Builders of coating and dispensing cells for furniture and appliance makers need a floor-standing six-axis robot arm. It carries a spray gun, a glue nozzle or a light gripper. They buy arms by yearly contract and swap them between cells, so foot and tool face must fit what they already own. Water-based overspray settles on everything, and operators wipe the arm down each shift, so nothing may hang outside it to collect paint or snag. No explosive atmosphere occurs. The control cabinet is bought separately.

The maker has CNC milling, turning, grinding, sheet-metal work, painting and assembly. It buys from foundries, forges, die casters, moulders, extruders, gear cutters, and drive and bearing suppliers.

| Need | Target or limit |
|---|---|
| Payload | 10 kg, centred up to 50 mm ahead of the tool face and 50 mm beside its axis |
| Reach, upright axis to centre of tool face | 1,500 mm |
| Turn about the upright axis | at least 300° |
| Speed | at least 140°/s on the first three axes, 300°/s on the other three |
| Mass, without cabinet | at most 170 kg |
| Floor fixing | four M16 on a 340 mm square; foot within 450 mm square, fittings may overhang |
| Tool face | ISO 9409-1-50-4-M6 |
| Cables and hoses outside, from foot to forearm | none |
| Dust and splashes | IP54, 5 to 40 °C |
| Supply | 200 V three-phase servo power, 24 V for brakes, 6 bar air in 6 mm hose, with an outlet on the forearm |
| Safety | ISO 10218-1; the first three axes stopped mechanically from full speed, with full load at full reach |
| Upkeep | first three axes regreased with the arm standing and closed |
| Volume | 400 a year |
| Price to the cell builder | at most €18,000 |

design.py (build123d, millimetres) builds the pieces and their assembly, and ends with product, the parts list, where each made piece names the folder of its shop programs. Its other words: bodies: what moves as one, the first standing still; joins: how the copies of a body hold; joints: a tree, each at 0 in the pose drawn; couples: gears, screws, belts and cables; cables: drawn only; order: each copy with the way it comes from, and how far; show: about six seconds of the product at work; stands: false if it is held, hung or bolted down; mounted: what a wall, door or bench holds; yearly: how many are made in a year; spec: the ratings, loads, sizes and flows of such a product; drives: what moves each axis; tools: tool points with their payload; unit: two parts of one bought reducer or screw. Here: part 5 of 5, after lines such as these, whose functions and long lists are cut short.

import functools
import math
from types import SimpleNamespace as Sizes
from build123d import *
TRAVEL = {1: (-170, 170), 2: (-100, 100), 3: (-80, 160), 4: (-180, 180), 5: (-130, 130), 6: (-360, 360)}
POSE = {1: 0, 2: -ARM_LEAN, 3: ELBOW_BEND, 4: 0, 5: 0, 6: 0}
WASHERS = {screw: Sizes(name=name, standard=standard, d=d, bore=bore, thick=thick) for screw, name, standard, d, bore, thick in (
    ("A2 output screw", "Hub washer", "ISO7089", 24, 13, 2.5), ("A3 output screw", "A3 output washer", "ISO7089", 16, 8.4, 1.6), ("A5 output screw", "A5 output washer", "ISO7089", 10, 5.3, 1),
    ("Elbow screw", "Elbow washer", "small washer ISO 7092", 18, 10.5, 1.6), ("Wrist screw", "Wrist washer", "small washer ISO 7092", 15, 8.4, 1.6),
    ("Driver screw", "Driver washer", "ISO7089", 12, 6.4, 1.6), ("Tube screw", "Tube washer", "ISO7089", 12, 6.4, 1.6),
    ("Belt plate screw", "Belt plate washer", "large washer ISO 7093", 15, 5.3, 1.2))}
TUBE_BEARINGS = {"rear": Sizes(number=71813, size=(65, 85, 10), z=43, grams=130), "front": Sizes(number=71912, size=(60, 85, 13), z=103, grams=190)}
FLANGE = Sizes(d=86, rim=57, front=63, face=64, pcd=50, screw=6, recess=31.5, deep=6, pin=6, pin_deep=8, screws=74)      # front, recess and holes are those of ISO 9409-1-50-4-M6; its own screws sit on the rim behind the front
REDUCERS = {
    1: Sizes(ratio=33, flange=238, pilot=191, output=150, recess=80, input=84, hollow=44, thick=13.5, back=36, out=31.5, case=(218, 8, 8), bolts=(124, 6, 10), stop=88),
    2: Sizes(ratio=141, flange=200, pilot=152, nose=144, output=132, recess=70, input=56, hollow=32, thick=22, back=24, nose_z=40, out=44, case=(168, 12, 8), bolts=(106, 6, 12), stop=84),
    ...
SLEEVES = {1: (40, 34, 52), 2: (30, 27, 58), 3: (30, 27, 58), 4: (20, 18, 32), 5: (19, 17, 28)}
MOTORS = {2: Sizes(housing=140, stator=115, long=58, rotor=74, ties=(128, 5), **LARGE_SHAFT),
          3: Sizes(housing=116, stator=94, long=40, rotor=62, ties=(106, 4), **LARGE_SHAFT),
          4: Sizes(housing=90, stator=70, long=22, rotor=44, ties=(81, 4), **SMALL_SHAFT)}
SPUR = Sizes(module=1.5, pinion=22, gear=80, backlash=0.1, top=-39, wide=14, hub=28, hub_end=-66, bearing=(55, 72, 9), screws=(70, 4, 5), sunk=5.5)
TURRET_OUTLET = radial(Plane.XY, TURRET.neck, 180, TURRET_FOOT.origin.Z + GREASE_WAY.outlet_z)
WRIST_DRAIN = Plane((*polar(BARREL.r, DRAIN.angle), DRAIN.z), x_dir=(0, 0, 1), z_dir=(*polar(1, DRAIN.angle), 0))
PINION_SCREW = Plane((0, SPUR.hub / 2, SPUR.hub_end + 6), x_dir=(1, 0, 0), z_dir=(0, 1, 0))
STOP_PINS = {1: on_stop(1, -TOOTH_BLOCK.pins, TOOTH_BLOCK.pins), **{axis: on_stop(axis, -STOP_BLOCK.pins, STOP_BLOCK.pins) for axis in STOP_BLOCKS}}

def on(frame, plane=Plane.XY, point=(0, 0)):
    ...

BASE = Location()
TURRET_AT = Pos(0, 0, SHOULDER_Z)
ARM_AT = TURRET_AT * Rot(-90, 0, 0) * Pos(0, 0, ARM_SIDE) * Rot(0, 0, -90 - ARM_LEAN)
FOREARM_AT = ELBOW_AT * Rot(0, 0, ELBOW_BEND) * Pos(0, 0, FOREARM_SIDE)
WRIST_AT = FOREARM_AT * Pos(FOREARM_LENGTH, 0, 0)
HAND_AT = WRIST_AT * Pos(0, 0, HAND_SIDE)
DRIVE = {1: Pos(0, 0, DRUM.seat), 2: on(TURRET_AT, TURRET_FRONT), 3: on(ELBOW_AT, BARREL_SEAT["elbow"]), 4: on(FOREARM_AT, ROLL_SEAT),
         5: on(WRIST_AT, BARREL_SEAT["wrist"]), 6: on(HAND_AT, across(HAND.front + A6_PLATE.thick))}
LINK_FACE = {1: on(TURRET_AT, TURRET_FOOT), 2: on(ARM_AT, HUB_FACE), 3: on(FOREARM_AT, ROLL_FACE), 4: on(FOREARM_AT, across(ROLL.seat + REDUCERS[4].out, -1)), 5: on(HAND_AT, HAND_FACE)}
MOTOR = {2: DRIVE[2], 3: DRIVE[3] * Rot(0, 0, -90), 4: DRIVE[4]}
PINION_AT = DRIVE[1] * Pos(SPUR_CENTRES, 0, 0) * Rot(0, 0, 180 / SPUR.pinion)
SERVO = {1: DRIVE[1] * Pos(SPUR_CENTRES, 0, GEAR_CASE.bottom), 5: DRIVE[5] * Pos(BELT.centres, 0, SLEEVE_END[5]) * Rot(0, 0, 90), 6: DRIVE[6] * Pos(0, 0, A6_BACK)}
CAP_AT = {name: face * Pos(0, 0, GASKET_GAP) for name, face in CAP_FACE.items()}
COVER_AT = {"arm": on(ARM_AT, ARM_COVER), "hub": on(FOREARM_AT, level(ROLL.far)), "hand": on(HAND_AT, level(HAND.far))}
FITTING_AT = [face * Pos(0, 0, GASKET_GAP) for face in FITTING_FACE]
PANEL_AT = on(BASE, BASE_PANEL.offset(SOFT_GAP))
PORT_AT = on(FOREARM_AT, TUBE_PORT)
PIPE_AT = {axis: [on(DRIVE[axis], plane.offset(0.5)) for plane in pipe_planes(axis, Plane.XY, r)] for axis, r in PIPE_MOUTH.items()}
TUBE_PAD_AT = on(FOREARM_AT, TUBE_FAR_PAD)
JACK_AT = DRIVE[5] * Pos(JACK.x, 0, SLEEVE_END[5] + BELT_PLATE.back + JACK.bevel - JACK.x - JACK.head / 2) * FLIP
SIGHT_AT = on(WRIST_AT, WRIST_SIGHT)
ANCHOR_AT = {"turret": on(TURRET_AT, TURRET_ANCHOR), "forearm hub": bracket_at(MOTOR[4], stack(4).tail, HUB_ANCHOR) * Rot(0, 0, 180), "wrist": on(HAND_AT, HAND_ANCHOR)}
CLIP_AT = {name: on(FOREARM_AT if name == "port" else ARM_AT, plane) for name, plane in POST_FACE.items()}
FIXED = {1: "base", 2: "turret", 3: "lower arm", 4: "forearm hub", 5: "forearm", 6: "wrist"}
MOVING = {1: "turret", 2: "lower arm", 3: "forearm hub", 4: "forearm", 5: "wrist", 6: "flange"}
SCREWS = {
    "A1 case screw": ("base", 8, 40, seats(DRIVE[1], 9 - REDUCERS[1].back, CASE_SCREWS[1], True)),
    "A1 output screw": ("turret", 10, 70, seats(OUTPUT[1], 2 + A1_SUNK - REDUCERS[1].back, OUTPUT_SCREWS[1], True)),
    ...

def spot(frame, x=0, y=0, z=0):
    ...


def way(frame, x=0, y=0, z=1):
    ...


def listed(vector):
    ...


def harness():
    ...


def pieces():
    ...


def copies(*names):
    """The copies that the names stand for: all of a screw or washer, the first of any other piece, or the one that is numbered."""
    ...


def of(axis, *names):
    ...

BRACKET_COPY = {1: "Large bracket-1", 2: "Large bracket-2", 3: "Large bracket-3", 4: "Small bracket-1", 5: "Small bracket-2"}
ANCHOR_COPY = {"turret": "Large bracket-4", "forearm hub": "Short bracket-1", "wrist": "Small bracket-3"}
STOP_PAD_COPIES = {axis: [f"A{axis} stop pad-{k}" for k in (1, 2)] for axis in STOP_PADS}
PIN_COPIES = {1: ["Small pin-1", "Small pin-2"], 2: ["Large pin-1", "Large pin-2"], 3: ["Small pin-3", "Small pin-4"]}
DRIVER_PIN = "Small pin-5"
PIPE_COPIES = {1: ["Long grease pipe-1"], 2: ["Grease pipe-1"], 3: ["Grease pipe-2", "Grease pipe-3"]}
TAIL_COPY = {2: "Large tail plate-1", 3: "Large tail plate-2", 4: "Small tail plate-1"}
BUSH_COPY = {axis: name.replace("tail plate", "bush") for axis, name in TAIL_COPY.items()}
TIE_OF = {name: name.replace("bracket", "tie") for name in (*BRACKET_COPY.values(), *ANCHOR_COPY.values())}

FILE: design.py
def bodies():
    out = {"base": [],
           "turret": copies("Turret", "Turret cap", "Turret gasket", "A1 stop dog", "Outlet plug", "Grease O-ring-1"),
           "lower arm": copies("Lower arm", "A2 output seal", "Elbow housing", "Elbow cap", "Barrel gasket-1", "Small cover-1", "Small cover O-ring-1", "Hose fitting-2", "Hose insert-2", "Insert screw-2", "Dowel-6",
                               "Fitting gasket-2", "Grease O-ring-2", "Large clip-1", "Large clip-2"),
           "forearm hub": copies("Forearm hub", "A3 V-ring", "Large cover", "Large cover O-ring", "A4 spindle", "Spindle nut", "Tube rear bearing inner", "Tube front bearing inner"),
           "forearm": copies("Forearm tube", "Air port", "Air outlet", "Wrist housing", "Wrist cap", "Barrel gasket-2", "Dowel-7", "A5 servo motor", "A5 output seal", "Belt", "Belt plate",
                             "Air cartridge", "Port O-ring", "Drain plug", "A4 output seal", "A4 quill", "A4 driver", "Dowel-8", DRIVER_PIN, "Tube rear bearing outer", "Tube front bearing outer",
                             "A4 ring spacer", "Spacer screw", "A4 coupling", "Quill key", "Small clip", "Jack screw", "Sight plug"),
           "wrist": copies("Wrist body", "Small cover-2", "Small cover O-ring-2", "A6 motor plate", "A6 O-ring", "A6 servo motor"),
           "flange": copies("Collar", "A6 output seal", "Tool flange", "Small dowel-1", "Small dowel-2"),
           "A1 input": copies("A1 reducer input", "Centre gear", "Gear bearing inner"), "A1 motor": copies("A1 servo rotor", "A1 key", "Pinion", "Set screw-1"),
           "A5 input": copies("A5 reducer input", "Large pulley", "Set screw-2"), "A5 motor": copies("A5 servo rotor", "Small pulley", "Set screw-3"),
           "A6 input": of(6, "reducer input", "servo rotor", "key")}
    for axis in REDUCERS:
        out[FIXED[axis]] += of(axis, "reducer case") + of(axis, "stop block") * (axis in STOP_PINS) + PIN_COPIES.get(axis, []) + PIPE_COPIES.get(axis, [])
        out[MOVING[axis]] += of(axis, "reducer output") + STOP_PAD_COPIES.get(axis, [])
    for body, name in ANCHOR_COPY.items():
        out[body] += [name, TIE_OF[name]]
    for axis in LINK_FACE:
        out[FIXED[axis]] += [BRACKET_COPY[axis], TIE_OF[BRACKET_COPY[axis]]]
        out[MOVING[axis]] += of(axis, "cable sleeve") + [f"Dowel-{axis}"]
    for axis in MOTORS:
        out[FIXED[axis]] += of(axis, "motor plate", "motor housing", "stator", "brake", "encoder", "bearing outer-1", "bearing outer-2", "shaft seal", "O-ring", "preload spring")
        out[FIXED[axis]] += [f"Motor socket-{axis - 1}", f"Earth lug-{axis + 2}", TAIL_COPY[axis], BUSH_COPY[axis]]
        out[MOVING[axis]] += of(axis, "reducer seal")
        out[f"A{axis} input"] = of(axis, "reducer input", "rotor shaft", "rotor", "brake disc", "encoder ring", "bearing inner-1", "bearing inner-2", "key-1", "key-2") + [f"Ring screw-{axis - 1}"]
    for name, (body, *rest) in SCREWS.items():
        out[body] += copies(name) + (copies(WASHERS[name].name) if name in WASHERS else [])
    return out


def joins():
    rows = [("A1 V-ring", "Base", "press"), ("A3 V-ring", "Forearm hub", "press"),          # they are stretched on, and hold by their own tension
            ("Gear bearing inner", "Centre gear", "press"), ("A1 sleeve seal", "Gear case", "press"), ("Air cartridge", "Air port", "press"),
            ("A1 output seal", "A1 reducer case", "press"), ("A4 coupling", "A4 quill", "clamp"),
            ("A2 output seal", "Lower arm", "press"), ("A4 output seal", "Forearm tube", "press"), ("A5 output seal", "Wrist housing", "press"), ("A6 output seal", "Collar", "press"),
            *[(f"Dowel-{k + 1}", link, "press") for k, link in enumerate(("Turret", "Lower arm", "Forearm hub", "A4 quill", "Wrist body", "Lower arm", "Forearm tube", "A4 driver"))],
            *[(pin, f"A{axis} stop block", "press") for axis, pins in PIN_COPIES.items() for pin in pins], (DRIVER_PIN, "A4 driver", "press"),
            *[(f"Small dowel-{k}", "Collar", "press") for k in (1, 2)], *[(pad, link, "press") for pads, link in zip(STOP_PAD_COPIES.values(), ("Turret", "Lower arm", "Forearm hub")) for pad in pads],
            *[(f"Tube {name} bearing {which}", seat, "press") for name in TUBE_BEARINGS for which, seat in (("inner", "A4 spindle"), ("outer", "Forearm tube"))],
            *[(BUSH_COPY[axis], TAIL_COPY[axis], "press") for axis in MOTORS],
            *[(f"A{axis} cable sleeve", f"A{axis} reducer output", "glue") for axis in SLEEVES], *[(tie, bracket, "tie") for bracket, tie in TIE_OF.items()]]
    for axis in MOTORS:
        rows += [(f"A{axis} {a}", f"A{axis} {b}", how) for a, b, how in (("stator", "motor housing", "glue"), ("rotor", "rotor shaft", "glue"), ("bearing inner-1", "rotor shaft", "press"),
                 ("bearing inner-2", "rotor shaft", "press"), ("shaft seal", "motor plate", "press"))]
    return [[*copies(a, b), how] for a, b, how in rows]


def hinge(name, fixed, moves, frame, sense=1, **more):
    return {"name": name, "type": "hinge", "on": fixed, "moves": moves, "at": listed(frame.position), "axis": listed(way(frame) * sense), **more}


SENSE = {axis: -1 if axis == 2 else 1 for axis in REDUCERS}          # axis 2 counts forward


def put(frame, direction, travel, *names):
    return {"put": copies(*names), "from": listed(way(frame, *direction)), "travel": travel}


def first(*names):
    return {"put": copies(*names)}


def with_washers(screw):
    return [WASHERS[screw].name, screw] if screw in WASHERS else [screw]


def fasten(*names):
    return [put(SCREWS[screw][3][0], UP, SCREWS[screw][2] + 12, name) for screw in names for name in with_washers(screw)]


def fasten_flange(screw, frame):
    """A square flange's screws are brought in from the side, along the tube's corners."""
    long, places = SCREWS[screw][2:]
    aside = lambda at: way(frame, 0, 2 * at.Y, 2 * at.Z)
    return [{"put": [copy], "path": [listed(way(place) * (long + 2)), listed(aside((frame.inverse() * place).position))]} for name in with_washers(screw) for copy, place in zip(copies(name), places)]


def group(name, *steps):
    return {"group": name, "steps": list(steps)}


UP, DOWN, OUT = (0, 0, 1), (0, 0, -1), (1, 0, 0)


def reducer_steps(axis):
    return [first(*of(axis, "reducer case", "reducer output", "reducer input", *["reducer seal"] * (axis in MOTORS))), put(DRIVE[axis], UP, 230, f"A{axis} cable sleeve")]


def block_steps(axis):
    return [group(f"A{axis} stop", first(f"A{axis} stop block"), put(DRIVE[axis], DOWN, 40, *PIN_COPIES[axis])), put(DRIVE[axis], UP, 60, f"@A{axis} stop")]


def pipe_steps(axis):
    return [put(place, UP, 70, copy) for place, copy in zip(PIPE_AT[axis], PIPE_COPIES[axis])]


def hollow_drive(axis):
    """The bench work on a drive with a hollow-shaft motor."""
    at, a = MOTOR[axis], f"A{axis} "
    return [group(a + "shaft", first(a + "rotor shaft"), put(at, DOWN, 140, a + "rotor"), put(at, UP, 60, a + "bearing inner-1", a + "bearing outer-1")),
            group(a + "shield", first(a + "motor plate"), put(at, DOWN, 30, a + "shaft seal"), put(at, UP, 15, a + "O-ring")),
            group(a + "tail", first(TAIL_COPY[axis]), put(at, DOWN, 15, BUSH_COPY[axis]), put(at, DOWN, 20, BRACKET_COPY[axis]), *fasten(a + "bracket screw"),
                  *[put(at, DOWN, 20, ANCHOR_COPY["forearm hub"]), *fasten("Hub anchor screw")] * (axis == 4)),
            group(a + "motor", first(a + "motor housing"), put(at, UP, 100, a + "preload spring"), put(at, UP, 100, a + "bearing inner-2", a + "bearing outer-2"), put(at, UP, 90, a + "stator"),
                  put(at, UP, 140, f"@{a}shaft"), put(at, UP, 70, f"@{a}shield"), put(at, OUT, 10, a + "key-1", a + "key-2"),
                  put(at, DOWN, 50, f"Motor socket-{axis - 1}", f"Earth lug-{axis + 2}"), *fasten(a + "socket screw", a + "earth screw"),
                  put(at, DOWN, 45, a + "brake", a + "brake disc"), *fasten(a + "brake screw"), put(at, DOWN, 20, a + "encoder", a + "encoder ring"),
                  put(at, DOWN, 20, f"@{a}tail"), *fasten(a + "encoder screw"), put(at, OUT, 30, f"Ring screw-{axis - 1}")),
            group(a + "drive", *reducer_steps(axis), put(at, DOWN, 190, f"@{a}motor"), *fasten(a + "tie screw"))]


def link_steps(link, axis):
    """A link gets its dowel and its stop pads before it goes onto its reducer."""
    return [first(link), put(LINK_FACE[axis], UP, 50, f"Dowel-{axis}"), *[put(LINK_FACE[axis], UP, 60, copy) for copy in STOP_PAD_COPIES.get(axis, [])]]


def cover_steps(name, size, k):
    return [group(name + " cover", first(f"{size} cover-{k}"), put(COVER_AT[name], DOWN, 15, f"{size} cover O-ring-{k}")),
            put(COVER_AT[name], UP, 20, f"@{name} cover"), *fasten(f"{name.title()} cover screw")]

def order():
    steps = [
        group("A1 reducer", *reducer_steps(1), put(BASE, UP, 35, "A1 output seal"), *block_steps(1), *fasten("A1 block screw")),
        group("turret", *link_steps("Turret", 1), put(BASE, DOWN, 30, "Grease O-ring-1"), put(BASE, DOWN, 50, "A1 stop dog"), put(on(TURRET_AT, TURRET_OUTLET), UP, 20, "Outlet plug")),
        group("gear case", first("Gear case"), put(BASE, UP, 50, "A1 sleeve seal"), put(BASE, DOWN, 20, BRACKET_COPY[1]), *fasten("A1 bracket screw"),
              put(BASE, DOWN, 20, "A1 O-ring"), put(BASE, UP, 20, "Gear case O-ring"), put(BASE, DOWN, 20, "Earth lug-3"), *fasten("Earth screw")),
        group("A1 motor", first("A1 servo motor", "A1 servo rotor", "A1 servo seal"), put(PINION_AT, OUT, 10, "A1 key"), put(BASE, UP, 40, "Pinion"), put(on(PINION_AT, PINION_SCREW), UP, 12, "Set screw-1")),
        first("Base"), put(BASE, UP, 15, "A1 V-ring"), put(BASE, DOWN, 280, "@A1 reducer"), *fasten("A1 case screw"), put(BASE, UP, 30, "@turret"), *fasten("A1 output screw"),
        put(BASE, DOWN, 210, "Centre gear"), *fasten("Centre gear screw"), put(BASE, DOWN, 210, "Gear bearing inner", "Gear bearing outer"),
        put(BASE, DOWN, 210, "@gear case"), *fasten("Gear case screw"), put(BASE, DOWN, 210, "@A1 motor"), *fasten("A1 motor screw"), *pipe_steps(1),
        *hollow_drive(2), put(DRIVE[2], UP, 240, "@A2 drive"), *block_steps(2), *fasten("A2 case screw", "A2 block screw"), *pipe_steps(2),
        put(ANCHOR_AT["turret"], UP, 40, ANCHOR_COPY["turret"]), *fasten("Turret anchor screw"),
        group("lower arm", *link_steps("Lower arm", 2), put(ARM_AT, UP, 50, "Grease O-ring-2"), put(ARM_AT, UP, 20, "A2 output seal"), put(ARM_AT, OUT, 15, "Dowel-6")),
        put(DRIVE[2], UP, 60, "@lower arm"), *fasten("A2 output screw", "Grease plug"),
        put(ARM_AT, OUT, 20, "Elbow housing"), *fasten_flange("Elbow screw", ARM_AT),
        *hollow_drive(3), put(DRIVE[3], UP, 230, "@A3 drive"), *block_steps(3), *fasten("A3 case screw", "A3 block screw"), *pipe_steps(3),
        group("forearm hub", *link_steps("Forearm hub", 3), put(FOREARM_AT, DOWN, 20, "A3 V-ring")), put(DRIVE[3], UP, 30, "@forearm hub"), *fasten("A3 output screw"),
        *hollow_drive(4), put(DRIVE[4], UP, 150, "@A4 drive"),
        group("quill", *link_steps("A4 quill", 4), put(DRIVE[4], OUT, 10, "Quill key")), put(DRIVE[4], UP, 20, "@quill"), *fasten("A4 output screw"),
        group("spindle", first("A4 spindle"), put(DRIVE[4], UP, 95, "Tube rear bearing inner", "Tube rear bearing outer"), put(DRIVE[4], UP, 85, "A4 ring spacer"),
              put(DRIVE[4], UP, 35, "Tube front bearing inner", "Tube front bearing outer"), put(DRIVE[4], UP, 20, "Spindle nut")),
        put(DRIVE[4], UP, 215, "@spindle"), *fasten("A4 case screw"),
        group("driver", first("A4 driver"), put(DRIVE[4], UP, 15, "Dowel-8"), put(DRIVE[4], UP, 15, "A4 coupling"), *fasten("Driver screw")),
        put(DRIVE[4], UP, 95, "@driver"), *fasten("Coupling screw"),
        # The tube's root is warmed to 80 C, slides over driver and bearings up to its shoulder, and shrinks onto the outer rings
        group("forearm", first("Forearm tube"), put(DRIVE[4], DOWN, 15, "A4 output seal"), put(FOREARM_AT, OUT, 15, "Dowel-7")),
        put(DRIVE[4], UP, 205, "@forearm"), put(TUBE_PAD_AT, UP, 40, "Spacer screw"), put(TUBE_PAD_AT, UP, 40, DRIVER_PIN), *fasten("Tube screw"),
        group("A5 reducer", *reducer_steps(5), put(DRIVE[5], DOWN, 40, "Large pulley"), put(DRIVE[5], OUT, 12, "Set screw-2")),
        group("A5 motor", first("Belt plate"), put(DRIVE[5], DOWN, 40, "A5 servo motor", "A5 servo rotor"), *fasten("A5 motor screw"), put(DRIVE[5], UP, 30, "Small pulley"), put(DRIVE[5], OUT, 12, "Set screw-3"),
              put(DRIVE[5], DOWN, 130, BRACKET_COPY[5]), *fasten("A5 bracket screw")),
        put(FOREARM_AT, OUT, 20, "Wrist housing"), *fasten_flange("Wrist screw", FOREARM_AT), put(on(WRIST_AT, WRIST_DRAIN), UP, 20, "Drain plug"),
        put(DRIVE[5], UP, 90, "@A5 reducer"), *fasten("A5 case screw"), put(DRIVE[5], UP, 15, "A5 output seal"),
        # The belt is hung on the large pulley. The plate comes down with its slots at their slack end, and the small pulley's nose finds the loop, in view through the sight port.
        # The jack screw drives the plate out until a gauge through that port deflects the span by 0.7 mm with 2.5 N, which is 30 N a span; then the plate is screwed tight
        {"put": ["Belt-1"], "in_place": "wound"}, put(DRIVE[5], DOWN, 130, "@A5 motor"), put(JACK_AT, UP, 30, "Jack screw"), *fasten("Belt plate screw"), put(SIGHT_AT, UP, 25, "Sight plug"),
        group("wrist", *link_steps("Wrist body", 5)), put(DRIVE[5], UP, 20, "@wrist"), *fasten("A5 output screw"),
        {"put": [ANCHOR_COPY["wrist"]], "path": [listed(way(HAND_AT, z=100)), listed(way(HAND_AT, 130, 0, 0))]}, *fasten("Wrist anchor screw"),
        # The harness is drawn in with its crimped contacts, which are then latched into their plugs, and is clipped and tied at mid-travel
        *[put(CLIP_AT[name], UP, 130, copy) for name, copy in zip(CLIP_AT, ("Large clip-1", "Large clip-2", "Small clip-1"))],
        *[put(place, UP, 130, copy) for screw in ("Arm clip screw", "Tube clip screw") for place, copy in zip(SCREWS[screw][3], copies(screw))],
        *[{"put": [tie], "in_place": "tied"} for tie in TIE_OF.values()],
        group("A6 drive", first("A6 motor plate"), put(DRIVE[6], DOWN, 15, "A6 O-ring"), put(DRIVE[6], DOWN, 35, "A6 servo motor", "A6 servo rotor"), *fasten("A6 motor screw"),
              {"put": ["A6 key-1"], "path": [listed(way(DRIVE[6], 4, 0, 0)), listed(way(DRIVE[6], 0, 0, 20))]},
              put(DRIVE[6], UP, 30, *of(6, "reducer case", "reducer output", "reducer input")), *fasten("A6 case screw")),
        put(DRIVE[6], UP, 130, "@A6 drive"), *fasten("A6 plate screw"),
        group("collar", first("Collar"), put(DRIVE[6], DOWN, 15, "A6 output seal"), put(DRIVE[6], DOWN, 50, "Small dowel-1"), put(DRIVE[6], UP, 15, "Small dowel-2")),
        put(DRIVE[6], UP, 50, "@collar"), *fasten("A6 output screw"), put(DRIVE[6], UP, 15, "Tool flange"), *fasten("Flange screw"),
        group("air port", first("Air port"), put(PORT_AT, UP, 20, "Air cartridge"), put(PORT_AT, DOWN, 15, "Air outlet"), put(PORT_AT, DOWN, 20, "Port O-ring")),
        put(PORT_AT, UP, 25, "@air port"), *fasten("Port screw"),
        group("panel", first("Connector panel"), put(PANEL_AT, UP, 25, "Power connector", "Signal connector", "Air inlet"), put(PANEL_AT, DOWN, 25, "Connector nut", "Air inlet nut"),
              *fasten("Power screw", "Earth stud"), *[put(PANEL_AT, DOWN, 15, copy) for copy in ("Earth lug-1", "Earth lug-2", "Earth nut")],
              put(PANEL_AT, DOWN, 12, *[f"Board spacer-{k + 1}" for k in range(4)]), put(PANEL_AT, DOWN, 20, "Encoder board", "Battery"), *fasten("Board screw", "Battery screw")),
        put(PANEL_AT, UP, 30, "Panel gasket"), put(PANEL_AT, UP, 40, "@panel"), *fasten("Panel screw"), put(BASE, DOWN, 15, "Floor gasket"), put(BASE, DOWN, 15, "Floor cover"), *fasten("Floor screw"),
        *cover_steps("arm", "Small", 1), *cover_steps("hub", "Large", 1), *cover_steps("hand", "Small", 2)]
    for name, gasket in (("turret", "Turret gasket"), ("elbow", "Barrel gasket-1"), ("wrist", "Barrel gasket-2")):
        steps += [put(CAP_AT[name], UP, 40, gasket), put(CAP_AT[name], UP, 40, f"{name.title()} cap"), *fasten(f"{name.title()} cap screw")]
    for k, (place, name) in enumerate(zip(FITTING_AT, ("Base", "Arm")), 1):
        steps += [put(place, UP, 20, f"Fitting gasket-{k}"), put(place, UP, 20, f"Hose fitting-{k}"),
                  *fasten(f"{name} fitting screw"), put(place, UP, 30, f"Hose insert-{k}"), put(place, OUT, 30, f"Insert screw-{k}")]
    return steps


# Fixed and moving part of each motor; rated and peak N m after the gearing; degrees a second
RATINGS = {1: ("servo motor", "servo rotor", 325, 900, 170), 2: ("stator", "rotor", 575, 1400, 145), 3: ("stator", "rotor", 214, 530, 145),
           4: ("stator", "rotor", 56, 137, 350), 5: ("servo motor", "servo rotor", 33, 73, 350), 6: ("servo motor", "servo rotor", 11, 33, 550)}

product = {
    "name": "Six-axis industrial robot arm, 10 kg, 1500 mm",
    "yearly": 400,
    "pieces": pieces(),
    "bodies": bodies(),
    "joins": joins(),
    "joints": [*[hinge(f"A{axis}", FIXED[axis], MOVING[axis], DRIVE[axis], SENSE[axis], range=[end - POSE[axis] for end in TRAVEL[axis]]) for axis in REDUCERS],
               *[hinge(f"A{axis} input", FIXED[axis], f"A{axis} input", DRIVE[axis], SENSE[axis]) for axis in REDUCERS],
               *[hinge(f"A{axis} motor", FIXED[axis], f"A{axis} motor", SERVO[axis]) for axis in (1, 5)]],
    "couples": [*[{"follows": f"A{axis} input", "drive": f"A{axis}", "ratio": s.ratio * (1 if axis < 4 else -1), "between": of(axis, "reducer input", "reducer output"), "unit": True} for axis, s in REDUCERS.items()],
                {"follows": "A1 motor", "drive": "A1 input", "ratio": -SPUR.gear / SPUR.pinion, "between": ["Pinion-1", "Centre gear-1"]},
                {"follows": "A5 motor", "drive": "A5 input", "between": ["Small pulley-1", "Large pulley-1"], "belt": "Belt-1"}],
    "drives": [{"joint": f"A{axis}", "by": of(axis, fixed, moving), "rated": rated, "peak": peak, "speed": speed, "brake": True} for axis, (fixed, moving, rated, peak, speed) in RATINGS.items()],
    "tools": [{"on": "Tool flange-1", "at": listed(spot(DRIVE[6], z=FLANGE.face)), "payload_kg": 10}],
    # Rails, all from the control cabinet, which holds the six drivers and the two-channel stop circuit that cuts them and drops the brakes:
    #   200 V three-phase from driver n, power connector, cable "power n" (three phases, earth, brake pair) to motor n.
    #     Peak amps: A1 16 and A2 24 on 2.5 mm2, A3 12 on 1.5 mm2, A4 7, A5 4.5 and A6 3 on 0.5 mm2; the drivers limit them, and the cabinet has the breaker.
    #     The 40 poles: 18 phases, 6 more that double those of A1 and A2, 6 earths, 6 brakes, 2 returns and 2 spare.
    #     The cores are thin-wall ETFE, 1.3 across at 0.5 mm2, 2.0 at 1.5 and 2.5 at 2.5, with brake pairs of 0.25 mm2, in a braid; a cable's six are drawn as one
    #   24 V 2.5 A from the six fused brake outputs, in the same cables, to the brakes.
    #   5 V 0.6 A and six RS-485 pairs: signal connector, encoder board with its 1.1 A fuse, cable "encoder n" to encoder n.
    #   3.6 V 0.3 mA from the battery, through the board's diodes, to the encoders' turn counters.
    #   Earth: from the power connector to the panel's stud and on to the gear case and base; each other link has the earth core of the motor that it carries,
    #     which ends on the servo's frame or on a lug on the motor's housing, and goes on through their bare bolted faces.
    #   Air at 6 bar from the inlet to the cartridge in the forearm's port.
    "cables": harness(),
    "order": order(),
    "show": [{"move": {"A1": -70, "A2": 55, "A3": 10, "A5": 45}, "seconds": 1.5},
             {"move": {"A2": 70, "A6": 180}, "seconds": 0.7},
             {"move": {"A1": 20, "A2": 20, "A3": -35, "A4": 90, "A5": -40}, "seconds": 1.3},
             {"move": {"A1": 105, "A2": 60, "A3": 15, "A4": -95, "A5": 90, "A6": -190}, "seconds": 1.5},
             {"move": {"A1": 0, "A2": 0, "A3": 0, "A4": 0, "A5": 0, "A6": 0}, "seconds": 1.5}],
    "stands": False,
    "mounted": ["Base-1"],
    "spec": {"grams": 130000,
             "mates": [["Tool flange-1", "PCD 50"], ["Base-1", "holes 340"]]},
}
